We carry out site investigations and build our own field equipment. Our lorry-mounted cone testers can't reach gardens, dikes and soft fields, so we need a small tracked cone penetration (CPT) rig.

1. Push 100 kN and pull at least 110 kN, at a steady 20 mm/s on the push. Cone to ISO 22476-1: 10 cm² tip, 150 cm² sleeve.
2. Reach 20 m below ground with the rods it carries. Rods are 36 mm outside, as in the rest of our fleet.
3. Give the full push in firm ground with no ballast or second vehicle brought to the spot.
4. Mass no more than 1,800 kg with rods, fluids and all equipment aboard, for our trailers.
5. Pass a 900 mm gateway. Ready for transport, no longer than 2,700 mm and no higher than 1,900 mm.
6. Drive itself at 2.5 km/h or more, climb a 20 degree bank fully loaded, and keep the mean ground pressure under 40 kPa.
7. Stand level and clear of its running gear on ground that slopes 5 degrees, along or across.
8. Work all day away from mains power, in rain and mud. The operator must read a 14 inch laptop during the test while it stays dry.
9. Emergency stops within reach at the front and at the rear. A stop, or a failed controller, must leave every load held.
10. We expect to build 12 a year. Parts and shop work should come to about €80,000 a rig. Our own workshop must be able to replace worn or bent parts.

Choice of processes and suppliers is open.

## Design

**Holding down 100 kN with less than two tonnes**

The mass limit settles the layout first. At 1,800 kg the rig weighs 17.7 kN, so dead weight can't hold a 100 kN push. It has to tie itself to the ground. One anchor would have to sit on the sounding axis, where the string is, so I use two, 370 mm to either side and 22 mm ahead of it. The weight helps only in part, because it lies behind the string. I take 15.2 kN acting 900 mm back and moments about the rear jack, 1,810 mm back: (100 × 1.81 − 15.2 × 0.91) / 1.832 = 91 kN, or 46 kN an anchor.

Each anchor has a 250 mm flight on a 69.85 mm tube. 46 kN over that ring is 1.0 MPa on the soil, which is why the ground must be firm. Three extensions put the flight about 2 m down.

Two anchor masts would be quicker. The cost aim allows one, on the left. It sets the first anchor with its top 70 mm above the ground, the rig drives over it with 135 mm under its keel, and then sets the second. The auger drive is a 32 cm³ orbital motor on a 36:1 planetary gearbox, giving 2,500 N m at 175 bar. A 25 × 5 ball screw lifts it with 10 kN. That takes 10,000 × 0.005 / (2π × 0.9) = 8.8 N m, and the feed motor gives 11 at 45 bar. Downward it may not push so hard: the left front jack carries only 3.4 kN of weight and takes 0.89 of the thrust, so the rig would tip above 3.8 kN. A relief valve on the feed motor itself holds the downward feed to 2.5 kN, or 2.2 N m: 45 × 2.2 / 11 = 9 bar is too low for the valve bank's port reliefs. Whether that starts the flight is to be tested. Once the flight bites, the feed floats and the anchor draws the carriage down.

Two hinged arms close round studs in the anchors. They bear on ears of the same 31.75 mm S355 plate that the pusher is bolted to, so the upward force reaches the arms without crossing a chassis weld; a yoke welded to the chassis takes their tipping moment. Across the rod's hole the plate sees 46 kN × 140 mm = 6.4 kN m on a net 248 mm width, or 155 MPa.

**Pushing and pulling on the rod's own axis**

Two standard cylinders with a crosshead would be easy to buy. But unequal seal friction skews a crosshead, and the beam bends across the rod. I choose one hollow cylinder with the string running through it. Bore 120, ram 82 and fixed centre tube 72.5 give, at 205 bar, 123.6 kN down. A bore of 115 would give 104.7 and leave only 4.7 kN for seal friction and back pressure, and seals alone commonly take 5%, or 5.2 kN. Port reliefs spare the anchors, rods and jacks: the push's is set against a load cell, to open just above 100 kN on the rod, and the pull's at 180 bar, which gives 129.3 kN up. The barrel's 6.7 mm wall carries 20.5 × 120 / 13.35 = 184 MPa. The ram tube, 42CrMo4, has 916 mm² and sees 141 MPa on the pull. The push is harder on it: oil outside gives 20.5 × 82 / 7.45 = 226 MPa around the tube, and with 109 MPa of tension that makes 296 MPa combined. A scraper keeps mud on the centre tube away from the inner seal.

Rods are half a metre long and the stroke is 700 mm. Metre rods would halve the joints, but the barrel and the stroke would each grow by 500 mm, and the raised head would stand 2.6 m above the step instead of 1.6 m, out of reach.

With the ram up, 2,090 mm of rod stands between ground and head. Free, it would buckle at π²EI/L² = 38 kN. A casing of 38.6 mm bore inside the centre tube leaves 820 mm free above it, good for 240 kN. The rods are quenched and tempered 42CrMo4; their weakest section, the relief behind the thread (25 over a 16 bore), sees 129,300 / 290 = 446 MPa on a full pull.

A slotted pushing piece locks into the head by a quarter turn and lets the cone's cable through. For pulling, a ball clamp drops over the string.

**Standing on three legs**

Three jacks always share the load; four would need balancing. The full pull falls mostly on the front pair: 129.3 × 1,810 / 2,025 / 2 + 3.4 of weight = 61 kN each. A 70 mm bore gives 78.9 kN. All three jacks are alike, with double pilot check valves on the barrels.

The front jacks stand 215 mm outside the front beam's mouth on bars of 50.8 × 101.6. At 61 kN a solid S355 bar sees 150 MPa. A tube of the same size with 6.35 mm walls would see 390 MPa at the jack's own limit, above yield, so the bars are solid. They slide in by hand, 112 mm, and are clamped by wing screws. The feet swivel on balls. For pulling, pads of 500 × 300 bring the soil pressure from 4.0 to 0.41 MPa.

**Narrow at the gate, wide on the bank**

Fixed tracks 780 mm wide would pass the gate. With the centre of gravity assumed 800 mm up, they tip sideways at 26 degrees, too near a 20 degree bank. So each track slides out 190 mm on two square arms, to 1,160 mm overall and 36 degrees. The rig slides them while on its jacks: a 40/25 cylinder pulls with 15.7 kN, against about 2 kN of friction from a 210 kg track unit. Spools leak, so pilot check valves in the valve banks hold it.

On the bank the tracks need 17.7 × (sin 20° + 0.1 cos 20°) = 7.7 kN. Each bought drive gives 900 N m at a 153 mm pitch radius, 11.7 kN for the pair. At 52 rpm that is 3.0 km/h. Eight rollers rated at 15 kN share the weight. Sprockets are 450 HB wear steel and bolt on, so the workshop can change them.

**Making twelve a year**

Twelve sets don't pay for castings or dies. Frames are laser-cut plate and sawn tube, welded; the thickest plates are plasma-cut. That asks for flat outlines, stock sizes and open weld access. Cylinder tubes are sawn, then honed or ground; their end pieces are turned, with 17 degree lead-ins where the seals are pushed on. Cabinets are folded sheet. Motors, valves, pumps, rollers, ball screw and rubber tracks are bought.

A 17.2 kW petrol engine drives two 20 L/min pumps at 210 bar (14 kW) and charges a 12 V battery. Hoses drop through a trimmed window in the deck and leave the chassis by 70 mm side holes to the tracks. Those to the front jacks hang in loops, and the pusher's end in quick couplings. Stop buttons, radio receiver and watchdogs open two relays in series. The spools then centre, valves hold the ram, the jacks and the track widening, and springs brake the tracks.

The chassis is welded and painted first. Then come the mast, tracks, arms, outriggers and jacks, the pusher built on the bench, power pack, cabinet and panels. The pusher lifts out by four bolts, its couplings and two sensor leads.

**Check against the brief**

- Pull: met by calculation. 129.3 kN less 5% for the seals is 122.8, against 110 asked.
- Push: 100 kN at 20 mm/s isn't shown yet. 123.6 kN less 5% for the seals is 117.4, which leaves 17.4 kN, or 24 bar, for back pressure. That, and the loss ahead of the cylinder, must be worked out from the valves' flow curves before release. The result is to be tested, and so is the 20 mm/s, set by a compensated flow valve.
- Cone: areas met, 10.0 cm² at the tip (35.7 mm) and 151 cm² on the sleeve (35.9 × 134 mm). The other sizes in ISO 22476-1 have still to be checked, and the load cell calibrated.
- Depth: met. 42 rods of 36 mm, a short rod and the cone make 21.52 m; 1.39 m stays above ground, leaving 20.1 m.
- Hold-down: to be tested, soil by soil, at 46 kN an anchor.
- Mass: 1,550 kg is the design figure. With everything aboard I estimate 1,620 kg dry and some 60 kg of fluids; to be weighed.
- Size: met. About 790 mm wide with tracks and outriggers in and the arms swung forward, 2,440 mm long with the step folded, 1,720 mm high. With the step down it is 2,715 mm, so it must fold.
- Speed and climbing force: met by calculation. Stability on the bank is to be tested.
- Ground pressure: met, 17.7 kN / 0.488 m² = 36 kPa at the mass limit.
- Slope: met for standing; with the lowest jacks fully out, the tracks keep about 45 mm of air at 5 degrees. Tying down there is to be tested: where the ground falls to the rear, the right anchor must go deeper, or its stud meets the deck.
- All-day work: missed as drawn. No mains needed, but the 11 L fuel tank must be refilled during the day, and that pours petrol above a hot engine. The tank must hold a day's fuel, at about 10 kg for each 10 L. Its size and place have to be worked out from the consumption, which is to be tested.
- Laptop: read through the window of a sealed cabinet; rain tightness to be tested, as are the control box and the rest of the rig in rain and mud.
- Stops: reach met in layout, one on the front rod bin and one at the rear; holding every load is missed as drawn. The circuit is to be tested, and so is the creep of the anchor feed, which only a closed spool holds. It needs a spring-applied brake released by a coil in the stop circuit, as neither float nor 9 bar of oil would free it. Where the brake can sit on the screw, and how its lead crosses the mast's hinge, have to be worked out.
- Repair: met for sprockets, rods, jacks and pusher, which unscrew or unbolt; bent chassis parts must be cut out and rewelded.
- Cost: not costed; parts prices and shop hours have to be added up against the €80,000 before the first rig is ordered. The single mast, three equal jacks, hand-set outriggers and arms, and cut-and-welded frames serve it.

Weak spots I accept: at full pull the clamp's balls mark the rods. The cabinet door swings over the sounding axis, so it opens only with the mast out, the ram down and the top rod pushed home or removed. Setting the second anchor means moving the rig.

The day tank and the feed's brake aren't yet in the model that follows. Both hold up its release, as they keep people safe.

design.py (build123d, millimetres) builds the pieces and their assembly, and ends with product, the parts list, where each made piece names the folder of its shop programs. Its other words: bodies: what moves as one, the first standing still; joins: how the copies of a body hold; joints: a tree, each at 0 in the pose drawn; stops: copies that meet at the end of a range; loops: pins that close a linkage; couples: gears, screws, belts and cables; cables: drawn only; order: each copy with the way it comes from, and how far; show: about six seconds of the product at work; digs: goes into the ground; carries: the load of its use; yearly: how many are made in a year; spec: the ratings, loads, sizes and flows of such a product; drives: what moves each axis; tools: tool points with their payload. Part 1 of 7:

FILE: design.py
"""A tracked 100 kN cone penetration rig, on its jacks, with the tracks widened.

x points to the side with the rod rack, y to the rear, z up from the soles of the jack feet; the sounding axis is the z axis.
"""

import math

from build123d import *


# ---------------------------------------------------------------- Stock
T2, T3, T5, T6, T8, T10, T13, T16, T19, T25, T32, T38 = 1.9, 3.04, 4.76, 6.35, 7.94, 9.53, 12.7, 15.88, 19.05, 25.4, 31.75, 38.1
TUBE, TUBE_WALL = 38.1, 5  # square tube of the body frame
PIPE, PIPE_WALL, PIPE_BEND, OIL_WAY, UNION_NUT = 9.525, 1.2, 22, 7, 17.5  # 3/8 inch steel oil pipe, for SAE J514 cutting-ring unions
WELD_GAP = 0.2  # a side, where a tube passes through a cut plate
COARSE = {3: 0.5, 4: 0.7, 5: 0.8, 6: 1, 8: 1.25, 10: 1.5, 12: 1.75, 16: 2, 20: 2.5, 24: 3}
CLEAR = {3: 3.4, 4: 4.5, 5: 5.5, 6: 6.6, 8: 9, 10: 11, 12: 13.5, 16: 17.5, 20: 22}
COUNTERSINK = 22.4  # ISO 10642 M10
CLINCH, STANDOFF, STANDOFF_HOLE = {4: 5.4, 6: 8.7}, 12, 4.2  # holes for clinch nuts; clinch standoff M3 x 12
TRIM = 2  # wall of grommets and edge trim
LIP = 1  # by which a seal's lip is larger than its seat, on the diameter
FINE = 2  # pitch of all lathe-cut threads
LEAD_IN = (2.4, 4)  # on the diameter and along it: a 17 degree cone wherever a seal is pushed on or in
WIPER_GROOVE, WIPER_MOUTH, WIPER_HEIGHTS = (8, 5), 5, (5, 8.5)  # an open housing, its diameters over the rod's; the wiper's heel and lip

# ---------------------------------------------------------------- Chassis
DECK, DECK_HALF, DECK_END, DECK_WAIST = 632, 388, 1680, 1400
APRON_X, APRON_Y = 145, -70  # the deck's tongue under the front rod rack
LEDGE_X, LEDGE_Y = -30, 190  # the deck's ledge under the stowed clamp
CROSS, CROSS_Y = 44.45, (381, 1109, 1378)
CHASSIS_HALF, CHASSIS_LOW, CHASSIS_TOP = 140, 380, DECK - T8 - CROSS
CHASSIS_IN = CHASSIS_HALF - T13
KEEL_Z, KEEL_Y = 325, (590, 1440)  # the sides run on under the windows of the sleeves
SIDE_STRIP, SIDE_STRIP_AT = (38, 135), (370, 478)
NOSE_Y, NOSE_ANGLE, NOSE_LENGTH = -155, 21, 215
BELLY_Y, BELLY_LENGTH = 390, 460
BEAM, BEAM_WALL, BEAM_HALF, BEAM_Y, BEAM_Z = 114.3, 5.9, 205, -215, 556
BEAM_TOP, BEAM_LOW = BEAM_Z + BEAM / 2, BEAM_Z - BEAM / 2
FRONT_LUG_X = BEAM_HALF - T13
YOKE_FRONT, YOKE_HALF, YOKE_Z = -228, 222, BEAM_LOW - T19  # ties the two hook arms together under the front beam
REAR_BEAM, REAR_BEAM_HALF, REAR_BEAM_Y, REAR_BEAM_Z, TAIL_Y = 101.6, 275, 1944, 545, 2008
REAR_BEAM_FRONT = REAR_BEAM_Y - REAR_BEAM / 2
EYE = 36  # lifting and towing eyes
DECK_WINDOW, DECK_WINDOW_AT = (200, 70), (26, 515)  # hoses to the chassis
SIDE_HOLE, SIDE_HOLE_AT = 70, (515, 480)  # hoses to the travel drives
STEP_HALF, STEP_FRONT, STEP_REAR, STEP_TOP, STEP_DEPTH = 248, -682, -378, 515, 43
STEP_PIVOT_Y, STEP_PIVOT_Z, STEP_WASHER = -330, 527, 2
STEP_LOCK, PLUNGER_SPACER = 36, 6  # the step's plunger lies under its pivot

# ---------------------------------------------------------------- Tracks
TRACK_LENGTH, TRACK_WIDTH, TRACK_HEIGHT, TRACK_LIFT = 1435, 230, 375, 190
TRACK_X, WIDENING = 465, 190
TRACK_Z, CENTRES = TRACK_LIFT + TRACK_HEIGHT / 2, TRACK_LENGTH - TRACK_HEIGHT
SPROCKET_Y = 358
IDLER_Y = SPROCKET_Y + CENTRES
TREAD, CARCASS, GUIDE_LUG = 18, 22, 22
WHEEL_R = TRACK_HEIGHT / 2 - TREAD - CARCASS
LINKS, TEETH = 64, 20
LINK = 2 * CENTRES / (LINKS - TEETH)
CHANNEL_HALF, CHANNEL_LOW, CHANNEL_TOP, CHANNEL_FRONT, CHANNEL_REAR, CHANNEL_BEND = 80, 280, 460, 514, 1457, 10
CHANNEL_IN = CHANNEL_HALF - T6
ROLLER, ROLLER_WIDTH, ROLLER_PITCH = 140, 136, 194
ROLLER_Y, ROLLER_Z = [582 + k * ROLLER_PITCH for k in range(4)], TRACK_Z - WHEEL_R + ROLLER / 2
ROLLER_AXLE, ROLLER_SPAN = 40, 2 * CHANNEL_IN - 0.3
BEARING_BORE, BEARING_OUT, BEARING_WIDTH, BEARING_SEAT = 25, 52, 15, 51.985  # 6205, its turning outer ring in an M7 seat
IDLER_HUB, IDLER_HUB_WIDTH = 76.2, 116
FORK_HALF, FORK_HEIGHT, FORK_Y, FORK_BEND, FORK_RISE = 73, 69.85, 1250, 12, 12  # it slides over the last roller
IDLER_TRAVEL, IDLER_SLOT = 42, 175  # to fit the track, and for the recoil spring
FORK_LENGTH = IDLER_Y - FORK_Y + 32
SPACER, END_PLAY = 7.5, 0.15  # between a bearing and the wall that holds its axle
IDLER_SEAT = FORK_HALF - T10 - END_PLAY - SPACER - BEARING_WIDTH
FORK_GUIDE_LENGTH, TENSIONER_Y = 170, 880
HATCH_Y, HATCH_Z, HATCH_SCREWS = 1020, 392, 75
SKID_Y, SKID_LENGTH = 1035, 350
DRIVE_PILOT, DRIVE_PCD, HUB, HUB_PCD, HUB_FACE, MOTOR_BACK, MOTOR_COVER_PCD = 135, 170, 150, 176, 95, -120, 90
DRIVE_PLATE_R, GUARD_R, GUARD_WRAP = 115, 106, 270
GUARD_WIDTH, MOTOR_PORT = -MOTOR_BACK - CHANNEL_HALF - T19 - 0.5, -109
DIAPHRAGM_Y, DIAPHRAGM_LOW = (536, 608), 376  # they tie the channel's walls together behind the drive plate
ARM, ARM_LENGTH, ARM_Z, SLEEVE, SLEEVE_LENGTH = 76.2, 378, 404, 88.9, 376
ARM_Y = ((670, 1250), (775, 1355))  # right and left, staggered
ARM_WEB_Y = [[front + s * (ARM - T6) / 2 for s in (-1, 1)] for front, _ in ARM_Y]  # in line with the front arm's upright walls
ARM_WEB_LOW, BRIDGE_Y, BRIDGE_ARCH = 370, 1197, (86, 33)  # the bridge stands over the tensioner, between the last roller's axle and the fork
WIDENER_Y, WIDENER_EYE, WIDENER_LUG, WIDENER_PORTS = (885, 1145), 26, 28, (60, 252)
WIDENER_CLOSED = TRACK_X - WIDENING - CHANNEL_HALF + CHASSIS_HALF

# ---------------------------------------------------------------- Jacks and outriggers
JACK_X, REAR_JACK_Y, JACK_STROKE, OUTRIGGER_TRAVEL = 420, 1810, 470, 112
JACK_BARREL, JACK_BORE, JACK_ROD, JACK_TOP = 82.55, 70, 50, 1205
JACK_COLLAR, JACK_COLLAR_Z, JACK_COLLAR_HEIGHT, JACK_THREAD = 95.25, 560, 60, 76
SOCKET = 6  # depth at which a tube stands in a turned end
JACK_BARREL_Z, JACK_CAP_HEIGHT = JACK_COLLAR_Z + JACK_COLLAR_HEIGHT - SOCKET, 27
JACK_PISTON_Z, JACK_PISTON_LENGTH, JACK_SKIRT, JACK_SEAL_Z, JACK_GLAND_NOSE = 601, 100, 62, 71, 40  # the piston's skirt is the stop tube
JACK_FOOT, JACK_FOOT_HEIGHT, FOOT_BOSS, FOOT_TILT, KEEPER_HOLE, KEEPER_SCREWS = 140, 42, 76, 15, 40, 62
FOOT_BALL, FOOT_BALL_Z, BALL_NECK, BALL_STUD, JACK_ROD_Z = 44, 32, 30, 26, 74
ROD_SEAT, PISTON_SCREW_SEAT, BONDED_SEAL = 20, 54, 1.5
JACK_SEAT_Z = BEAM_TOP + T13
JACK_PLATE, JACK_BOLTS = (120, 124), (88, 94)
JACK_VALVE_Z, JACK_PAD_FACE, JACK_VALVE_SCREWS, JACK_HOSE_Y, JACK_HOSE_Z = 1000, 55, 32, 66, 93
JACK_PIPE_X, JACK_PIPE_Y, JACK_PIPE_LOOP, JACK_PIPE_KNEE, JACK_TOP_PORT, JACK_LOW_PORT = 72, 42, -78, 685, 1188, 606
PIPE_SEAT, UNION_TOP, ELBOW_REACH = 10, 50, 24.4
OUTRIGGER, OUTRIGGER_OUT, OUTRIGGER_CORNER, OUTRIGGER_PLATE, GUSSET = (50.8, 101.6), 339, 3, T19, T13
OUTRIGGER_IN, OUTRIGGER_LANE = -68, OUTRIGGER[0] / 2 + 0.2  # the two bars pass each other in the front beam
WING_SCREW_X = 165
GROUND_PAD, GROUND_PAD_AT, PAD_GRIPS = (500, 300, 50), (-130, 900), 420  # one for each jack, carried on the roof

# ---------------------------------------------------------------- Pusher and string
STROKE, RAM_OUT = 700, 30
PUSHER_BARREL, PUSHER_BORE, RAM, RAM_BORE, CENTRE_TUBE, PASSAGE = 133.35, 120, 82, 74.55, 72.5, 62
PUSHER_FOOT, PUSHER_BOLTS = (165, 310), (110, 170)
PUSHER_Z = CHASSIS_LOW + T19
PUSHER_BASE_HEIGHT, PUSHER_LOW_PORT, WIPER, WIPER_THICKNESS = 88, 55, 90, 6
PUSHER_BARREL_Z = PUSHER_Z + PUSHER_BASE_HEIGHT
PUSHER_COLLAR, PUSHER_COLLAR_Z, PUSHER_TOP, PUSHER_THREAD, PUSHER_TOP_PORT = 139.7, 1219, 1305, 125, 1243
PUSHER_GLAND_NOSE, PISTON_LENGTH = 55, 55
PISTON_Z = PUSHER_TOP - PUSHER_GLAND_NOSE - 1 - PISTON_LENGTH - STROKE + RAM_OUT
CENTRE_TOP, CENTRE_NOSE, SCRAPER_Z = PUSHER_TOP - PUSHER_GLAND_NOSE + 2, 20, 30  # the scraper's height in the piston
CASING, CASING_WALL, CASING_Z = 47.625, 4.5, PUSHER_Z + WIPER_THICKNESS - 1  # it keeps the string from buckling
RAM_NUT_Z, HEAD_Z, HEAD = 1352, 1366, 120  # the nut's seam stays 9 above the gland at the end of the stroke
HEAD_THREAD, HEAD_THREAD_LENGTH, BAYONET, BAYONET_FLATS, BAYONET_GROOVE, BAYONET_RECESS, BAYONET_PLAY = 75, 14, 92, 73, 12, 96, 1
HEAD_TOP = HEAD_Z + T38
PARK_REACH, PARK_ANGLE, PARK_LIFT, PARK_PIN, WIRE_AT = 125, 200, 95, 30, (-208, -100)
GUIDE_AT, GUIDE_ROD, GUIDE_HOLE, GUIDE_ROD_LENGTH, GUIDE_TUBE, GUIDE_TOP = (0, -PARK_REACH), 15.875, 16.27, 940, 25.4, 1315
GUIDE_WEB, GUIDE_BOLT_Y, GUIDE_BOLT_Z = 40, -86, (1152, 1252)
PIECE_TOP, PIECE_BODY, PIECE_LUGS, PIECE_NOZZLE, KNOB_AT, SWITCH_AT = 38, -27, (-41, -52.5), -88, -13, -18  # the pushing piece, from the underside of its arm
PIECE_WAIST, KEEPER_R, ROD_FLOOR, CABLE_WAY, CABLE_SLOT, SWITCH_GAP = 46, 34, -10, 25, 14, 1.5
CLAMP, CLAMP_MOUTH, CLAMP_TAPER, CLAMP_DEPTH, CLAMP_LENGTH, CLAMP_SPIGOT, CLAMP_SCREWS = 120, 85, 10, 84, 92, 10, 102
CLAMP_AT, CLAMP_PEG, CLAMP_PEG_LENGTH = (35, 255), 31.75, 60  # where it is stowed
BALL_ROWS = {"Large ball": (20, 7), "Middle ball": (16, 8), "Small ball": (12, 9)}  # diameter and count
BALL_INSET, BALL_PLAY, BALL_LIP, BALL_FLOAT, CAGE_NECK, CAGE_LIFT, CAGE_KNOB = 0.4, 0.5, 1, 0.6, 62, 13, T5 + 14.5
PUSHER_PAD, PUSHER_PAD_FACE, PUSHER_VALVE_SCREWS, PUSHER_UNION_Z = 72, 86.2, 52, 1185  # 5 of steel stay between the screws' holes and the saddle
BAND_Z, GAUGE_FACE, GAUGE_AT, ENCODER_AT = 1135, 7.2 - PUSHER_BARREL / 2 - T6, ((-170, 1095), (-115, 1095)), (-180, 1195)
ROD, ROD_BORE, ROD_LENGTH, ROD_THREAD, ROD_SPIGOT = 36, 16, 500, 28, 32
CONE, CONE_TIP, CONE_SLEEVE, CONE_LENGTH, REDUCER_LENGTH, DIRT_GAP = 35.7, 36, 134, 350, 170, 1.8  # ISO 22476-1: 10 cm2 tip, 150 cm2 sleeve
CELL_LANDS, CELL_NECK, CELL_BORE, CELL_THREAD, CELL_SPIGOT, CELL_TOP = (28, 31), 24, 15.5, 24, 24, CONE_SLEEVE + 2 * DIRT_GAP
CELL_NECK_Z, CELL_NECK_LENGTH, CELL_WIRE_BAND, GAUGE_LENGTH = (44, 78), 18, 8, 10  # the wires enter by a thicker band above each neck
CELL_COLLAR, CELL_WIRES = CELL_NECK_Z[0] + CELL_NECK_LENGTH + CELL_WIRE_BAND, CELL_NECK_LENGTH + CELL_WIRE_BAND / 2
CELL_RING_Z, RING_GROOVE, CELL_PILOT, DIGITISER, DIGITISER_Z = (8, 122, CELL_TOP + 1.3), 2.7, 5.5, (20, 70, 30), 210  # two rings under the sleeve, one in the body
RING_LEAD_IN, RING_BLEND = (1.2, 2), 2  # the sleeve's 17 degree cones for 2 mm O-rings, and their radius into the bore, ISO 3601-2
CONE_SOCKET_AT, CONE_PLUG = (95, 325, 1200), (14.5, 44)  # the plug passes the rods' bore and the clamp

# ---------------------------------------------------------------- Anchor system
HINGE_X, HINGE_Y, MAST_SWING, FEED = -370, 160, 90, 660
MAST_HOLE, PIN_PLAY, LOCK_PIN, LOCK_R, MAST_STOP = 25, 0.3, 20, 48, (42, -24 - T13 / 2)
LUG_Z, THRUST_WASHER = (1070, 1328), 1.9
MAST_ARM_Z = (LUG_Z[0] + T38 + THRUST_WASHER, LUG_Z[1] - 1 - T32)
MAST_HINGE_Z, MAST_KNUCKLE, KNUCKLE_PIN = (sum(MAST_ARM_Z) + T32) / 2, MAST_ARM_Z[1] - MAST_ARM_Z[0] - T32, 8
LOCK_LENGTH = round(LUG_Z[1] + T38 - LUG_Z[0] + 4)  # through both lugs
MAST, MAST_X, MAST_FACE, MAST_LOW, MAST_TOP = (101.6, 50.8), -255, 264, 735, 1733
RAIL, RAIL_HALF = 38.1, 75
GIB, GIB_GROOVE, GIB_LENGTH, GIB_SCREWS, SLIDE_PLAY = (31.75, 28.575), 16, 180, 70, 0.15
GIB_FACE, GIB_Z = 245, 1525
DRIVE_X, DRIVE_Y = -188, 160
CAGE, CAGE_POSTS, CAGE_POST, CAGE_LOW, CAGE_HIGH = 150, (116, 110), 22.225, 1423, 1618
GEARBOX, GEARBOX_LENGTH, GEARBOX_PCD, ANCHOR_MOTOR, MOTOR_COUPLINGS = 130, 150, 104, 56, CAGE_HIGH + 62
LEAD_X, LEAD_Y, LEAD, LEAD_WAY, LEAD_PITCH, LEAD_TOP, LEAD_END, LEAD_NUT, LEAD_NUT_PCD = -298, 196, 25, 28, 5, 1648, 34, 43, 51  # ball screw, DIN 69051
FEED_ARM_Z = CAGE_HIGH - LEAD_NUT - FEED - LEAD_END - T38
FEED_STOP_Z = (CAGE_LOW - FEED - 8, CAGE_HIGH + T32 + 8)  # the heads of M10 screws in the rails
FEED_MOTOR_PCD = 44
ANCHOR_TUBE, ANCHOR_WALL, ANCHOR_LENGTH, ANCHOR_TOP, SPIGOT, SPIGOT_LENGTH, COUPLING_PIN = 69.85, 9.525, 680, 1250, 50, 70, 20
FLIGHT, FLIGHT_PITCH, FLIGHT_THICKNESS, FLIGHT_Z = 250, 70, 16, 24
EXTENSION_LENGTH, EXTENSION_AT, SOCKET_TURN, ANCHOR_COLLAR, COLLAR_LENGTH, SPIGOT_FLANGE = 418, (350, 225), 24, 82.55, 18, 10
LOADING_GAP = 20  # between an extension that stands on the driven tube and the raised spindle
LONG_LENGTH, LONG_AT = FEED - 2 * SPIGOT_LENGTH - SPIGOT_FLANGE - LOADING_GAP, [(-342, 1185 + 90 * k) for k in range(6)]  # three to an anchor put its flight 2 m deep
TIE, TIE_LENGTH, TIE_HEAD, TIE_DEPTH, TIE_PLATE, TIE_AT = 24, 430, 45, 32, (160, 76), ((-120, 1160), (-120, 1250))  # they tie the anchors to the hooks
HOOK_HINGE, HOOK_AT, HOOK_WASHER, HOOK_HOLE, HOOK_BOSS, HOOK_LOCK = (195, -70), (175, 48), (70, 3.42), 38, 57.15, 32
HOOK_R, HOOK_LOW = math.hypot(*HOOK_AT), PUSHER_Z + HOOK_WASHER[1]
HOOK_HIGH = HOOK_LOW + 2 * T19 + T38
HOOK_SLOT, HOOK_TIP, HOOK_ROOT, HOOK_MOUTH, HOOK_FLARE = TIE + 2 * 25, 240, 3, 36, 6  # an arc about the hinge, which takes a stud 25 off its place
HOOK_WALL, SEAT_LOW = CHASSIS_HALF - HOOK_HINGE[0], PUSHER_Z - T32
SPARE_X, SPARE_Y, SPARE_HEIGHT, CRADLE_Y = -262, 1110, FLIGHT / 2 + 5, 1668  # the spare anchor is bolted to a post, and its cradle stands next to the flight

# ---------------------------------------------------------------- Body
BODY_FRONT, BODY_REAR, BODY_TOP, RAIL_END = 320, 1120, 1447, 1476
POST_X, FRONT_POST_Y, REAR_POST_Y, MID_POST_X = DECK_HALF - TUBE / 2, BODY_FRONT + TUBE / 2, BODY_REAR - TUBE / 2, 160
TOP_RAIL_Z, SILL_Z = BODY_TOP - TUBE / 2, DECK + TUBE / 2
PANEL_Y = [FRONT_POST_Y + k * (REAR_POST_Y - FRONT_POST_Y) / 4 for k in range(5)]
PANEL_Z = [SILL_Z + k * (TOP_RAIL_Z - SILL_Z) / 5 for k in range(6)]
PANEL_SCREWS = [(y, z) for y in PANEL_Y for z in PANEL_Z if y in (PANEL_Y[0], PANEL_Y[-1]) or z in (PANEL_Z[0], PANEL_Z[-1])]
ROOF_END, BULKHEAD_Y, SHELF_Z = 1092, 560, 1125
VALVE_X, VALVE_Y, VALVE_SECTION, VALVE_SCREWS, VALVE_PORTS, VALVE_ENDS = (236, -60), 482, 37, 256, (-18, 18), 96  # 50 of room before the levers
VALVE_WINDOW = (226, 72)  # it clears the G 3/8 and G 1/2 adaptors over their corners
GUARD_Y, GUARD_Z, POST_TAB, POST_TAB_Z = 200, (1270, 1375), 25, 1310
BULKHEAD_WINDOWS, WINDOW_HEIGHT, WINDOW_Z = {"Left trim": (170, -205), "Middle trim": (140, 80), "Right trim": (60, 305)}, 70, SHELF_Z - 70
LOOM_HOLE, LOOM_HOLES, FRAME_EARTH_AT = 50, ((250, 1360), (-110, 1360)), (-325, 930)
FRONT_STOP_AT, STOP_SCREWS = (350, 1160), 48  # on the front rack, at the operator's right hand
BULKHEAD_BACK = BULKHEAD_Y + T6
RACK, RACK_HEIGHT, RACK_FLOOR, RACK_GUIDES, RACK_PITCH, RACK_ROWS = (198, 162), 313, 58, (130, 295), 38, (5, 4)
RACK_AT = ((289, 16), (231, 211))  # the second stands behind the first
RACK_GUSSET = (38, 65, 102)  # its width, and its height outside and at the rack
MOUNT, MOUNT_HEIGHT = 40, 30
CABINET, CABINET_X, CABINET_FRONT, CABINET_Z, DOOR_DEPTH, DOOR_GAP = (600, 400, 400), 80, 325, BODY_TOP + T3 + MOUNT_HEIGHT, 25, 2
CABINET_SEAM = CABINET_FRONT + DOOR_DEPTH + DOOR_GAP / 2
CABINET_DEEP = CABINET[1] - DOOR_DEPTH - DOOR_GAP
CABINET_Y = CABINET_FRONT + CABINET[1] - CABINET_DEEP / 2
CABINET_TOP, CABINET_MID = CABINET_Z + CABINET[2], CABINET_Z + CABINET[2] / 2
CABINET_MOUNTS = [(CABINET_X + x, y) for x in (-255, 255) for y in (440, 690)]
CABINET_SCREWS, CABINET_FLANGE, CABINET_GLAND = (-55, 150), 28, (-110, 670)
WINDOW, WINDOW_LIFT, LOCK_X, DOOR_HINGE, DOOR_HINGE_Z, DOOR_SWING = (420, 295), 5, -180, 10, (-130, 130), 70
DOOR_HINGE_X = CABINET_X + CABINET[0] / 2 + DOOR_HINGE / 2
STAY_FROM, STAY_TO, STAY_Z, STAY_POST = (265, 450), (-15, 342), CABINET_TOP + 12, 15.875
SEAL_FRAME_Y, SEAL_FRAME, GASKET = (19, 29.1), 18, (9.5, 9.5)  # behind the door's face; the gasket is squeezed to 7
LAPTOP_AT, INVERTER_AT, LOGGER_AT, LOGGER, CABINET_EARTH_AT = (100, 490), (170, 672), (-140, 560), (80, 120), (0, 700)
BOX, BOX_X, BOX_Y, BOX_Z, BOX_LID = (316, 448, 110), 274, 1350, 910, 20
LID_GASKET, LID_GAP = 5, 3.5
BOX_GLAND_X, BOX_GLAND_Y = 324, (1260, 1358, 1434)
BOX_POST_Y, BOX_SCREWS_Z, BOARD, BOARD_Z = (1310, 1470), (730, 1090), (200, 140), 880
CONTROL_PLUGS = {"supply": -80, "fan": -65, "cabinet": -52, "right valves": -24, "left valves": 22, "receiver": 45, "front stop": 60, "rear stop": 72, "key": 84}  # along its top edge
LOGGER_PLUGS, LOGGER_PLUG_Y = {"supply": -24, "cone": -8, "encoder": 8, "switch": 24}, 50  # along its rear edge
KEY_BOX, KEY_BOX_AT = (80, 140, 146), (345, 1085)
KEY_HOLE = 14

# ---------------------------------------------------------------- Power pack
ENGINE_X, ENGINE_Y, ENGINE_PLATE_Z, ENGINE_POSTS, ENGINE_MOUNTS = 30, 1490, 1130, (300, 340), (300, 240)
ENGINE_Z = ENGINE_PLATE_Z + T10 + MOUNT_HEIGHT
ENGINE_SHAFT, BELL_PCD, BELL_LENGTH, PUMP_SCREWS, PUMP_PORTS = 25.4, 165, 120, (71.5, 96), (-58, -142)  # group 2 pump flange
TANK, TANK_X, TANK_Y, TANK_FEET, TANK_BOLTS = (480, 420, 300), 95, 830, 340, 460
TANK_Z = DECK + T6
TANK_BOSS_X, TANK_BOSS_Z = TANK[0] / 2 - 40, (26, TANK[2] - 60)  # drain and sight glass
FILTER_AT, FILLER_AT, SUCTION_Z = (-170, -45), (140, 125), 50
COOLER_AT, COOLER, COOLER_BOLTS, COOLER_TEE = (-296, 840), (103, 340, 360), 380, 56
BATTERY, BATTERY_AT, BATTERY_POSTS, BATTERY_CLAMP = (207, 175, 190), (-215, 462), (160, 62), (236, 100)  # L1 case
TERMINAL_Z, TERMINAL_HEIGHT = DECK + BATTERY[2] - 22, 46
FUEL, FUEL_X, FUEL_Z, FUEL_POST_Y, FUEL_POST = (330, 330), 182, 1612, (1105, 1457), 19.05
FUEL_Y = sum(FUEL_POST_Y) / 2
STACK, STACK_WALL, STACK_X, STACK_TOP, SILENCER_Z = (127, 50.8), 5, -202, 1885, 1280
RECEIVER_AT, REAR_STOP_Z = (220, 1215), 1000

RIGHT, LEFT, BACK, FRONT, UP, DOWN = (1, 0, 0), (-1, 0, 0), (0, 1, 0), (0, -1, 0), (0, 0, 1), (0, 0, -1)
BASE, HANG = (Align.CENTER, Align.CENTER, Align.MIN), (Align.CENTER, Align.CENTER, Align.MAX)
CUT = Mode.SUBTRACT


# ================================================================ Features
def grid(width, depth, x=0, y=0):
    """The four corners of a bolt pattern."""
    return [(x + i * width / 2, y + j * depth / 2) for i in (-1, 1) for j in (-1, 1)]


def ring(pcd, count, start=0, x=0, y=0):
    """Points on a bolt circle."""
    turns = [math.radians(start + k * 360 / count) for k in range(count)]
    return [(x + pcd / 2 * math.cos(t), y + pcd / 2 * math.sin(t)) for t in turns]


def outline(*corners, finish=fillet):
    """A closed outline; a third number rounds that corner."""
    with BuildSketch(mode=Mode.PRIVATE) as shape:
        Polygon(*[c[:2] for c in corners], align=None)
        for corner in corners:
            if len(corner) > 2:
                finish(shape.vertices().sort_by_distance((*corner[:2], 0))[0], corner[2])
    return shape.sketch


def polar(degrees, radius=1):
    return (radius * math.cos(math.radians(degrees)), radius * math.sin(math.radians(degrees)), 0)


def sector(inner, outer, start, end):
    """A piece of a ring about the origin, between two angles."""
    with BuildSketch(mode=Mode.PRIVATE) as shape:
        Circle(outer)
        Circle(inner, mode=CUT)
        add(outline((0, 0), *[polar(a, 2 * outer)[:2] for a in (start, (start + end) / 2, end)]), mode=Mode.INTERSECT)
    return shape.sketch


def round_off(sketch, radius, *points):
    """Rounds the corners that lie nearest to the points."""
    for point in points:
        fillet(sketch.vertices().sort_by_distance((*point[:2], 0))[0], radius)


def holes(d, *points):
    with Locations(*points):
        Circle(d / 2, mode=CUT)


def window(width, height, radius, *points):
    with Locations(*points):
        RectangleRounded(width, height, radius, mode=CUT)


def plate(thickness):
    """Gives the sketch its thickness, half to each side."""
    extrude(amount=thickness / 2, both=True)


def turn(*corners, mode=Mode.ADD, finish=chamfer):
    """Revolves a profile of (diameter, z) about z; a third number chamfers or rounds that corner."""
    profile = outline(*[(c[0] / 2, *c[1:]) for c in corners], finish=finish)
    revolve(Plane.XZ * profile, Axis.Z, mode=mode)


def groove(d0, d1, z, width):
    """A square groove between two diameters."""
    turn((d0, z), (d1, z), (d1, z + width), (d0, z + width), mode=CUT)


def on(way, *points):
    """Places on a face that looks along way."""
    return [Plane(point, z_dir=way).location for point in points]


def drill(d, depth, places, point=True):
    with Locations(*places):
        Cylinder(d / 2, depth, align=HANG, mode=CUT)
        if point:
            with Locations((0, 0, -depth)):
                Cone(0, d / 2, 0.3 * d, align=HANG, mode=CUT)


def pierce(d, depth, places):
    drill(d, depth, places, point=False)


def tap(d, depth, places):
    """A blind thread over its tap drill."""
    drill(round(d - COARSE[d], 1), depth + 3 * COARSE[d], places)
    pierce(d, depth, places)


def block(x0, x1, y0, y1, z0, z1, radius=0, mode=Mode.ADD):
    """A block between six faces, with its upright edges rounded."""
    corners = [(x, y, radius) if radius else (x, y) for x, y in ((x0, y0), (x1, y0), (x1, y1), (x0, y1))]
    extrude(Pos(0, 0, z0) * outline(*corners), z1 - z0, dir=UP, mode=mode)


def boss(d, height, places):
    with Locations(*places):
        Cylinder(d / 2, height, align=BASE)


def hexagon(across_flats, z0, z1, x=0, y=0, mode=Mode.ADD):
    with BuildSketch(mode=Mode.PRIVATE) as shape:
        RegularPolygon(across_flats / 2, 6, major_radius=False)
    extrude(Pos(x, y, z0) * shape.sketch, z1 - z0, dir=UP, mode=mode)


def square_tube(width, height, wall, length, z=0):
    with BuildSketch(mode=Mode.PRIVATE) as section:
        RectangleRounded(width, height, 1.5 * wall)
        RectangleRounded(width - 2 * wall, height - 2 * wall, 0.5 * wall, mode=CUT)
    extrude(Pos(0, 0, z) * section.sketch, length)


def round_tube(d, wall, length, z=0):
    with BuildSketch(mode=Mode.PRIVATE) as section:
        Circle(d / 2)
        Circle(d / 2 - wall, mode=CUT)
    extrude(Pos(0, 0, z) * section.sketch, length)


def folded_u(width, height, t, radius, length, plane=Plane.XZ):
    """Sheet folded to a U, its back on z = 0 and its legs up; sizes are outside."""
    half = width / 2
    section = outline((-half, height), (-half, 0, radius + t), (half, 0, radius + t), (half, height),
                      (half - t, height), (half - t, t, radius), (t - half, t, radius), (t - half, height))
    extrude(plane * section, length / 2, both=True)


def folded_tray(width, depth, height, t):
    """Sheet with four edges folded up, and a relief in each corner."""
    corner = 2 * t + 0.5
    folded_u(width, height, t, t, depth - 2 * corner)
    folded_u(depth, height, t, t, width - 2 * corner, Plane.YZ)


def oil_pipe(*points):
    with BuildLine(mode=Mode.PRIVATE) as path:
        FilletPolyline(*points, radius=PIPE_BEND) if len(points) > 2 else Line(*points)
    with BuildSketch(mode=Mode.PRIVATE) as section:
        Circle(PIPE / 2)
        Circle(PIPE / 2 - PIPE_WALL, mode=CUT)
    sweep(Plane(points[0], z_dir=Vector(points[1]) - Vector(points[0])) * section.sketch, path.wire())


# ================================================================ Chassis
NOSE_END = (NOSE_Y - NOSE_LENGTH * math.cos(math.radians(NOSE_ANGLE)), CHASSIS_LOW + NOSE_LENGTH * math.sin(math.radians(NOSE_ANGLE)))
ENGINE_POST_AT = grid(*ENGINE_POSTS, ENGINE_X, ENGINE_Y)
TANK_BOLT_AT = grid(TANK_FEET, TANK_BOLTS, TANK_X, TANK_Y)
COOLER_BOLT_AT = grid(56, COOLER_BOLTS, *COOLER_AT)


def make_chassis_side():
    """It is notched over the pusher seat."""
    front, rear, seat = BEAM_Y - BEAM / 2 - WELD_GAP, BEAM_Y + BEAM / 2 + WELD_GAP, REAR_JACK_Y - JACK_PLATE[0] / 2
    notch = PUSHER_FOOT[1] / 2 + WELD_GAP
    with BuildPart() as side:
        with BuildSketch():
            add(outline((-notch, CHASSIS_LOW), (-notch, PUSHER_Z), (notch, PUSHER_Z), (notch, CHASSIS_LOW), (KEEL_Y[0] - 130, CHASSIS_LOW, 100), (KEEL_Y[0], KEEL_Z, 100), (KEEL_Y[1], KEEL_Z, 100), (KEEL_Y[1] + 130, CHASSIS_LOW, 100),
                        (1750, CHASSIS_LOW, 60), (REAR_BEAM_FRONT, REAR_BEAM_Z - REAR_BEAM / 2), (REAR_BEAM_FRONT, BEAM_TOP),
                        (seat, BEAM_TOP), (seat - 40, CHASSIS_TOP, 30), (rear, CHASSIS_TOP), (rear, YOKE_Z), (YOKE_FRONT - WELD_GAP, YOKE_Z),
                        (YOKE_FRONT - WELD_GAP, BEAM_LOW), (front, BEAM_LOW), (front, STEP_PIVOT_Z + 30), (NOSE_END[0], STEP_PIVOT_Z + 30, 25), NOSE_END))
            for y in (*ARM_Y[0], *ARM_Y[1]):
                window(SLEEVE + 2 * WELD_GAP, SLEEVE + 2 * WELD_GAP, 1.5 * BEAM_WALL, (y, ARM_Z))
            window(60, 96, 10, *[(y, ARM_Z) for y in WIDENER_Y])
            holes(SIDE_HOLE, SIDE_HOLE_AT)
            holes(CLEAR[12], (STEP_PIVOT_Y, STEP_PIVOT_Z))
            holes(20, (STEP_PIVOT_Y, STEP_PIVOT_Z - STEP_LOCK))
        plate(T13)
    return side.part


def make_side_strip():
    with BuildPart() as strip:
        with BuildSketch():
            RectangleRounded(*SIDE_STRIP, 12)
        plate(T6)
    return strip.part


def make_nose_plate():
    with BuildPart() as nose:
        with BuildSketch():
            Rectangle(2 * CHASSIS_IN, NOSE_LENGTH - 6)
        plate(T6)
    return nose.part


def make_belly_plate():
    with BuildPart() as belly:
        with BuildSketch():
            Rectangle(2 * CHASSIS_IN, BELLY_LENGTH)
            holes(30, (0, 0))  # drain
        plate(T6)
    return belly.part


def make_pusher_seat():
    """Its ears pass under the chassis sides and carry the hooks, so that no weld lies between the pusher and the anchors. An 8 mm fillet inside joins it to each side."""
    (x, y), edge, end = HOOK_HINGE, CHASSIS_HALF + 4, PUSHER_FOOT[1] / 2
    half = [(edge, -end), (x + 40, y - 40, 30), (x + 40, y + 40, 30), (edge, y + 85, 30), (edge, end, 3)]
    with BuildPart() as seat:
        with BuildSketch():
            add(outline(*half, *[(-c[0], *c[1:]) for c in half[::-1]]))
            holes(PASSAGE, (0, 0))
            holes(HOOK_HOLE, (x, y), (-x, y))
            holes(16, *grid(*PUSHER_BOLTS))
        extrude(amount=T32)
    return seat.part


def make_front_beam():
    with BuildPart() as beam:
        square_tube(BEAM, BEAM, BEAM_WALL, 2 * BEAM_HALF, -BEAM_HALF)
    return beam.part


def make_front_lug():
    """It rings the beam's mouth, and stands on the hook yoke."""
    nose = STEP_PIVOT_Y - (STEP_PIVOT_Z - STEP_TOP) - BEAM_Y  # the folded step leans on it
    rim, inside, yoke = BEAM / 2 + 12, BEAM / 2 + WELD_GAP, YOKE_FRONT - WELD_GAP - BEAM_Y
    with BuildPart() as lug:
        with BuildSketch():
            add(outline((rim, -BEAM / 2), (rim, rim, 12), (-rim, rim, 12), (nose, 58, 24), (nose, 0, 30), (-rim, -rim, 12), (yoke, -rim), (yoke, -inside),
                        (-inside, -inside, 1.5 * BEAM_WALL), (-inside, inside, 1.5 * BEAM_WALL), (inside, inside, 1.5 * BEAM_WALL), (inside, -BEAM / 2)))
            holes(EYE, (nose + 34, 22))
        plate(T19)
    return lug.part


def make_mouth_plate():
    """Thickens the beam where the outrigger bears up on it; the wing screw is at the origin."""
    end = FRONT_LUG_X - T19 / 2 - WING_SCREW_X
    with BuildPart() as pad:
        with BuildSketch():
            add(outline((-40, -48, 8), (end, -48), (end, 48), (-40, 48, 8)))
            holes(12, (0, 0))
        plate(T13)
    return pad.part


def make_mouth_block():
    """It fills the half of the beam's mouth that the outrigger leaves free, and guides its side."""
    with BuildPart() as filler:
        with BuildSketch():
            RectangleRounded(OUTRIGGER[0], BEAM - 2 * BEAM_WALL - 2 * WELD_GAP, OUTRIGGER_CORNER)
        plate(T19)
    return filler.part


def make_rear_beam():
    with BuildPart() as beam:
        square_tube(REAR_BEAM, REAR_BEAM, 4.8, 2 * REAR_BEAM_HALF, -REAR_BEAM_HALF)
    return beam.part


def make_rear_lug():
    front, rear, low = -REAR_BEAM / 2 - 8, TAIL_Y - REAR_BEAM_Y, -REAR_BEAM / 2 - 8
    with BuildPart() as lug:
        with BuildSketch():
            add(outline((front, low, 10), (rear, low, 10), (rear, 145, 45), (front + 22, 145, 45), (front, 50, 30)))
            holes(EYE + 8, (14, 103))
            holes(12, (0, 0))  # vent
        plate(T13)
    return lug.part


def make_tow_eye():
    with BuildPart() as eye:
        with BuildSketch():
            add(outline((-42, 0), (42, 0), (42, -80, 34), (-42, -80, 34)))
            holes(EYE, (0, -42))
        plate(T19)
    return eye.part


def make_sleeve():
    with BuildPart() as sleeve:
        square_tube(SLEEVE, SLEEVE, BEAM_WALL, SLEEVE_LENGTH, -SLEEVE_LENGTH / 2)
    return sleeve.part


def make_cross_member():
    with BuildPart() as member:
        square_tube(CROSS, CROSS, 4.8, 2 * DECK_HALF, -DECK_HALF)
    return member.part


def make_apron_bearer():
    with BuildPart() as bearer:
        square_tube(CROSS, CROSS, 4.8, CROSS_Y[0] - CROSS / 2 - APRON_Y)
    return bearer.part


def make_deck():
    with BuildPart() as deck:
        with BuildSketch():
            add(outline((-DECK_HALF, BODY_FRONT), (LEDGE_X, BODY_FRONT, 20), (LEDGE_X, LEDGE_Y, 40), (APRON_X, LEDGE_Y, 20), (APRON_X, APRON_Y, 10), (DECK_HALF, APRON_Y, 4),
                        (DECK_HALF, DECK_WAIST, 4), (290, DECK_WAIST, 10), (290, 1500, 10), (215, 1560, 30), (215, DECK_END, 10), (-DECK_HALF, DECK_END, 30)))
            window(*DECK_WINDOW, 20, DECK_WINDOW_AT)
            holes(8, *TANK_BOLT_AT, *COOLER_BOLT_AT)
        plate(T8)
    return deck.part


def make_widener_lug():
    with BuildPart() as lug:
        with BuildSketch():
            add(outline((0, -50), (10, -50, 4), (WIDENER_LUG + 21, -16, 14), (WIDENER_LUG + 21, 16, 14), (10, 50, 4), (0, 50)))
            holes(COUPLING_PIN + 0.3, (WIDENER_LUG, 0))
        plate(T10)
    return lug.part


def make_step():
    length = STEP_REAR - STEP_FRONT
    with BuildPart() as step:
        folded_tray(2 * STEP_HALF, 2 * length, STEP_DEPTH, T3)
        split(bisect_by=Plane.XZ, keep=Keep.BOTTOM)
    return step.part


def make_step_arm():
    under, tail = STEP_TOP - T3 - STEP_PIVOT_Z, BEAM_LOW - STEP_PIVOT_Z
    front, rear = STEP_FRONT + 15 - STEP_PIVOT_Y, STEP_REAR - STEP_PIVOT_Y
    with BuildPart() as arm:
        with BuildSketch():
            add(outline((front, under), (front, under - 30, 6), (-100, -55, 40), (0, -75, 40), (95, -55, 10), (95, tail, 4), (54, tail, 3),
                        (54, 22, 16), (-22, 22, 18), (rear + 6, under, 6)))
            holes(12.3, (0, 0), (0, -STEP_LOCK), (STEP_LOCK, 0))  # the pivot, and the plunger's holes for down and folded
        plate(T10)
    return arm.part


# ================================================================ Tracks
def on_track(links):
    """The place so many links along the track from the top of the sprocket; its y points outward."""
    wrap, run = TEETH / 2, (LINKS - TEETH) / 2
    links %= LINKS
    if links < wrap:
        return Location((0, 0), 180 * links / wrap)
    if links < wrap + run:
        return Location(((links - wrap) * LINK, 0), 180)
    if links < 2 * wrap + run:
        return Location((CENTRES, 0), 180 * (links - run) / wrap)
    return Location(((LINKS - links) * LINK, 0), 0)


def make_rubber_track():
    back, crown = WHEEL_R + CARCASS, TRACK_HEIGHT / 2
    with BuildPart() as track:
        with BuildSketch():
            with Locations((CENTRES / 2, 0)):
                SlotCenterToCenter(CENTRES, 2 * back)
                SlotCenterToCenter(CENTRES, 2 * WHEEL_R, mode=CUT)
        plate(TRACK_WIDTH)
        with BuildSketch():  # holes for the sprocket
            with Locations(*[on_track(k + 0.5) for k in range(LINKS)]):
                add(outline((-13, WHEEL_R - 4), (13, WHEEL_R - 4), (13, back + 2), (-13, back + 2)))
        extrude(amount=13, both=True, mode=CUT)
        for side in (1, -1):
            with BuildSketch(Plane.XY.offset(side * 18)):  # staggered tread bars
                with Locations((CENTRES / 2, 0)):
                    SlotCenterToCenter(CENTRES, 2 * crown)
                    SlotCenterToCenter(CENTRES, 2 * back - 8, mode=CUT)
                with Locations(*[on_track(k + 0.5) for k in range(side > 0, LINKS, 2)]):
                    add(outline((-13, back + 1), (13, back + 1), (21, crown + 2), (-21, crown + 2)), mode=CUT)
            extrude(amount=side * (TRACK_WIDTH / 2 - 18))
            with BuildSketch(Plane.XY.offset(side * 16)):  # guide lugs
                with Locations(*[on_track(k) for k in range(LINKS)]):
                    add(outline((-7, WHEEL_R - GUIDE_LUG), (7, WHEEL_R - GUIDE_LUG), (15, WHEEL_R + 2), (-15, WHEEL_R + 2)))
            extrude(amount=side * 22)
    return track.part


def channel_half(keep):  # two halves, butt-welded along the back and ground flush
    """Its back lies on z = 0, so z runs down the machine; y is the machine's."""
    middle, length = (CHANNEL_FRONT + CHANNEL_REAR) / 2, CHANNEL_REAR - CHANNEL_FRONT
    with BuildPart() as channel:
        folded_u(2 * CHANNEL_HALF, CHANNEL_TOP - CHANNEL_LOW, T6, CHANNEL_BEND, length, Plane.XZ.offset(-middle))
        block(-22, 22, IDLER_Y - IDLER_SLOT, CHANNEL_REAR + 20, 0, T6, 10, CUT)  # the idler stands out of the back
        with BuildSketch(Plane.YZ):
            with Locations(*[(y, CHANNEL_TOP - CHANNEL_LOW) for y in ROLLER_Y]):  # a roller goes up into its slots with its bolts started
                SlotOverall(2 * (ROLLER_Z - CHANNEL_LOW) + CLEAR[12], CLEAR[12], rotation=90)
            with Locations((HATCH_Y, CHANNEL_TOP - HATCH_Z)):
                SlotOverall(100, 40)
                with GridLocations(0, HATCH_SCREWS, 1, 2):
                    Circle(3)
        extrude(amount=CHANNEL_HALF, both=True, mode=CUT)
        split(bisect_by=Plane.YZ, keep=keep)
    return channel.part


def make_left_channel():
    return channel_half(Keep.TOP)


def make_right_channel():
    return channel_half(Keep.BOTTOM)


def make_hatch():
    with BuildPart() as hatch:
        with BuildSketch():
            RectangleRounded(136, 100, 6)
            holes(CLEAR[6], (0, HATCH_SCREWS / 2), (0, -HATCH_SCREWS / 2))
        plate(T5)
    return hatch.part


def make_drive_plate():
    """Its neck is nearly as high as the channel, and its tail clears the first roller's bolt."""
    reach, notch = CHANNEL_FRONT + 100 - SPROCKET_Y, ROLLER_Y[0] - 25 - SPROCKET_Y
    high, low, foot = CHANNEL_TOP - CHANNEL_BEND - T6 - TRACK_Z, ROLLER_Z + 25 - TRACK_Z, CHANNEL_LOW + 5 - TRACK_Z
    with BuildPart() as carrier:
        with BuildSketch():
            Circle(DRIVE_PLATE_R)
            add(outline((20, -110), (130, foot, 40), (notch, foot, 8), (notch, low, 12), (reach, low, 8), (reach, high, 8), (150, high, 40), (20, 110)))
            holes(DRIVE_PILOT + 0.4, (0, 0))
            holes(CLEAR[10], *ring(DRIVE_PCD, 8, 22.5))
        plate(T19)
    return carrier.part


def channel_plate(low):
    """It stands across the channel, down to low; the origin is level with the wheels' axles."""
    top = CHANNEL_TOP - T6 - TRACK_Z
    return outline((-CHANNEL_IN, low), (CHANNEL_IN, low), (CHANNEL_IN, top, 14), (-CHANNEL_IN, top, 14), finish=chamfer)


def make_diaphragm():
    with BuildPart() as diaphragm:
        with BuildSketch():
            add(channel_plate(DIAPHRAGM_LOW - TRACK_Z))
        plate(T13)
    return diaphragm.part


def make_arm_web():
    """It carries the arm's moment across to the outer wall."""
    with BuildPart() as web:
        with BuildSketch():
            add(channel_plate(ARM_WEB_LOW - TRACK_Z))
        plate(T13)
    return web.part


def make_channel_bridge():
    """It ties the walls together ahead of the rear arm; the tensioner, with its nipple, slides in under it."""
    with BuildPart() as bridge:
        with BuildSketch():
            add(channel_plate(ARM_WEB_LOW - TRACK_Z))
            window(BRIDGE_ARCH[0], 4 * BRIDGE_ARCH[1], 28, (0, -BRIDGE_ARCH[1]))
        plate(T19)
    return bridge.part


def make_motor_guard():
    with BuildPart() as guard:
        with BuildSketch(Plane.XZ):
            with Locations((GUARD_R, 0)):
                Rectangle(T3, GUARD_WIDTH, align=(Align.MIN, Align.MIN))
        revolve(axis=Axis.Z, revolution_arc=GUARD_WRAP)
    return guard.part


def make_motor_cover():
    with BuildPart() as cover:
        with BuildSketch():
            Circle(DRIVE_PLATE_R - 5)
            holes(CLEAR[6], *ring(MOTOR_COVER_PCD, 3, 180))
        plate(T3)
    return cover.part


def make_travel_drive_case():
    """Axial piston motor and brake; z points outward from the middle of the track."""
    flange = -CHANNEL_HALF
    with BuildPart() as case:
        turn((0, MOTOR_BACK), (DRIVE_PILOT, MOTOR_BACK, 3), (DRIVE_PILOT, flange), (195, flange, 1), (195, flange + 18, 1), (HUB, flange + 18),
             (HUB, -30), (90, -30), (90, 40, 2), (0, 40))
        block(58, 70, -40, 40, MOTOR_BACK, flange - T19, mode=CUT)
        drill(11.8, 12, on(RIGHT, (58, -14, MOTOR_PORT), (58, 14, MOTOR_PORT)))
        pierce(10, 18, on(DOWN, *[(x, y, flange) for x, y in ring(DRIVE_PCD, 8, 22.5)]))
        tap(6, 12, on(DOWN, *[(x, y, MOTOR_BACK) for x, y in ring(MOTOR_COVER_PCD, 3, 180)]))
    return case.part

def make_travel_drive_hub():
    seat = -T19 / 2
    with BuildPart() as hub:
        turn((90.1, seat - 20), (200, seat - 20, 1), (200, seat, 1), (HUB, seat), (HUB, HUB_FACE, 2), (132, HUB_FACE), (132, HUB_FACE - 3), (126, HUB_FACE - 3),
             (126, HUB_FACE + 1, 1), (0, HUB_FACE + 1), (0, 40.5), (90.1, 40.5))
        pierce(10, 20, on(UP, *[(x, y, seat) for x, y in ring(HUB_PCD, 10)]))
        for x, y in ((0, 0), *ring(92, 2, 70)):  # oil plugs
            boss(18, 2, [(x, y, HUB_FACE + 1)])
            hexagon(8, HUB_FACE - 2, HUB_FACE + 3, x, y, CUT)
    return hub.part


def make_sprocket():
    with BuildPart() as sprocket:
        with BuildSketch():
            Circle(WHEEL_R)
            with PolarLocations(0, TEETH, 180 / TEETH):
                add(outline((WHEEL_R - 3, -12), (WHEEL_R + 19, -6, 4), (WHEEL_R + 19, 6, 4), (WHEEL_R - 3, 12)))
            holes(HUB + 0.4, (0, 0))
            holes(CLEAR[10], *ring(HUB_PCD, 10))
        plate(T19)
    return sprocket.part


def make_roller():
    """Oil-filled, with a face seal in each end."""
    half, bore = ROLLER_WIDTH / 2, ROLLER_AXLE + 0.1
    with BuildPart() as roller:
        turn((bore, 8 - half), (72, 8 - half), (72, -half, 1), (ROLLER, -half, 2), (ROLLER, -42, 2), (90, -42), (90, 42), (ROLLER, 42, 2),
             (ROLLER, half, 2), (72, half, 1), (72, half - 8), (bore, half - 8))
    return roller.part


def make_roller_axle():
    """Its collars cover the roller's seals."""
    half, collar = ROLLER_SPAN / 2, ROLLER_WIDTH / 2 - 7.9
    with BuildPart() as axle:
        turn((0, -half), (70, -half, 3), (70, -collar), (ROLLER_AXLE, -collar), (ROLLER_AXLE, collar), (70, collar), (70, half, 3), (0, half))
        tap(12, 24, on(UP, (0, 0, half)) + on(DOWN, (0, 0, -half)))
    return axle.part


def make_idler_axle():
    half, seat = FORK_HALF - T10 - 0.05, IDLER_SEAT
    with BuildPart() as axle:
        turn((0, -half), (BEARING_BORE, -half, 1), (BEARING_BORE, -seat), (31.75, -seat, 0.5), (31.75, seat, 0.5), (BEARING_BORE, seat), (BEARING_BORE, half, 1), (0, half))
        tap(10, 24, on(UP, (0, 0, half)) + on(DOWN, (0, 0, -half)))
    return axle.part


def make_bearing_spacer():
    with BuildPart() as spacer:
        turn((BEARING_BORE + 0.2, 0), (32, 0), (32, SPACER), (BEARING_BORE + 0.2, SPACER))
    return spacer.part


def make_idler_hub():
    half, seat = IDLER_HUB_WIDTH / 2, IDLER_SEAT
    with BuildPart() as hub:
        turn((44, -seat), (BEARING_SEAT, -seat), (BEARING_SEAT, -half, 1), (IDLER_HUB, -half, 1), (IDLER_HUB, -T19 / 2), (70, -T19 / 2), (70, half, 1),
             (BEARING_SEAT, half, 1), (BEARING_SEAT, seat), (44, seat))
    return hub.part


def make_idler_disc():
    with BuildPart() as disc:
        with BuildSketch():
            Circle(WHEEL_R)
            holes(70.4, (0, 0))
            holes(50, *ring(180, 6))
        plate(T19)
    return disc.part


def make_idler_fork():
    """Its y runs down the machine."""
    reach = IDLER_Y - FORK_Y
    with BuildPart() as fork:
        folded_u(2 * FORK_HALF, FORK_LENGTH, T10, FORK_BEND, FORK_HEIGHT)
        pierce(CLEAR[12], T10, [(0, FORK_RISE, T10)])
        with Locations(*on(RIGHT, (FORK_HALF, FORK_RISE, reach)), *on(LEFT, (-FORK_HALF, FORK_RISE, reach))):
            CounterSinkHole(CLEAR[10] / 2, COUNTERSINK / 2, T10, 90)
    return fork.part


def make_fork_guide():
    with BuildPart() as guide:
        block(-T13 / 2, T13 / 2, -T13 / 2, T13 / 2, 0, FORK_GUIDE_LENGTH)
    return guide.part


def make_tensioner_stop():
    with BuildPart() as stop:
        with BuildSketch():
            add(channel_plate(-40))
            holes(CLEAR[12], (0, 0))
        plate(T13)
    return stop.part


def make_tensioner():
    """Grease cylinder behind a caged recoil spring."""
    length, nipple = FORK_Y - TENSIONER_Y, HATCH_Y - TENSIONER_Y
    with BuildPart() as unit:
        turn((0, 0), (50, 0, 1), (50, nipple + 25, 1), (60, nipple + 25), (60, length - 50, 2), (32, length - 50), (32, length, 1), (0, length))
        for k in range(9):
            groove(44, 62, nipple + 38 + 14 * k, 5)
        boss(9, 18, on(RIGHT, (22, 0, nipple)))
        tap(12, 22, on(UP, (0, 0, length)) + on(DOWN, (0, 0, 0)))
    return unit.part


def make_skid():
    with BuildPart() as skid:
        square_tube(2 * TUBE, TUBE, 4.8, SKID_LENGTH, -SKID_LENGTH / 2)
    return skid.part


def make_track_arm():
    with BuildPart() as arm:
        square_tube(ARM, ARM, T6, ARM_LENGTH)
    return arm.part


def make_widener_barrel():
    """Its pin lies along x at the origin, and the rod comes out along z."""
    end = WIDENER_CLOSED - 31
    with BuildPart() as barrel:
        turn((0, 30), (50, 30, 2), (50, end, 2), (25.1, end), (25.1, 68 + WIDENING), (40, 68 + WIDENING), (40, 44), (0, 44))
        boss(40, WIDENER_EYE - 1, on(RIGHT, (0.5 - WIDENER_EYE / 2, 0, 0)))
        block(0.5 - WIDENER_EYE / 2, WIDENER_EYE / 2 - 0.5, -14, 14, 0, 30)
        pierce(COUPLING_PIN + 0.2, WIDENER_EYE, on(RIGHT, (WIDENER_EYE / 2, 0, 0)))
        boss(20, 14, on(RIGHT, *[(21, 0, z) for z in WIDENER_PORTS]))
        pierce(11.8, 16, on(RIGHT, *[(35, 0, z) for z in WIDENER_PORTS]))  # G 1/4
    return barrel.part


def make_widener_rod():
    length = WIDENER_CLOSED - 44
    with BuildPart() as rod:
        turn((0, -length), (39.9, -length, 1), (39.9, 24 - length, 1), (25, 24 - length), (25, -24, 2), (20, -24), (20, -14), (0, -14))
        boss(40, WIDENER_EYE - 1, on(RIGHT, (0.5 - WIDENER_EYE / 2, 0, 0)))
        pierce(COUPLING_PIN + 0.2, WIDENER_EYE, on(RIGHT, (WIDENER_EYE / 2, 0, 0)))
    return rod.part


# ================================================================ Jacks and outriggers
TOP_PIPE_AT = (JACK_PIPE_X, JACK_PIPE_Y, JACK_VALVE_Z + UNION_TOP - PIPE_SEAT)
JACK_PORT_WAY = Vector(JACK_PIPE_X, JACK_PIPE_Y).normalized()
TOP_PIPE = [(0, 0, 0), (0, JACK_TOP_PORT - JACK_VALVE_Z - UNION_TOP + PIPE_SEAT, 0),
            (JACK_BARREL / 2 - math.hypot(JACK_PIPE_X, JACK_PIPE_Y), JACK_TOP_PORT - JACK_VALVE_Z - UNION_TOP + PIPE_SEAT, 0)]
LOW_PIPE = [(JACK_PIPE_Y, JACK_VALVE_Z - UNION_TOP + PIPE_SEAT, 0), (JACK_PIPE_Y, JACK_PIPE_KNEE, 0), (JACK_PIPE_LOOP, JACK_PIPE_KNEE, 0),
            (JACK_PIPE_LOOP, JACK_LOW_PORT, 0), (-14, JACK_LOW_PORT, 0)]
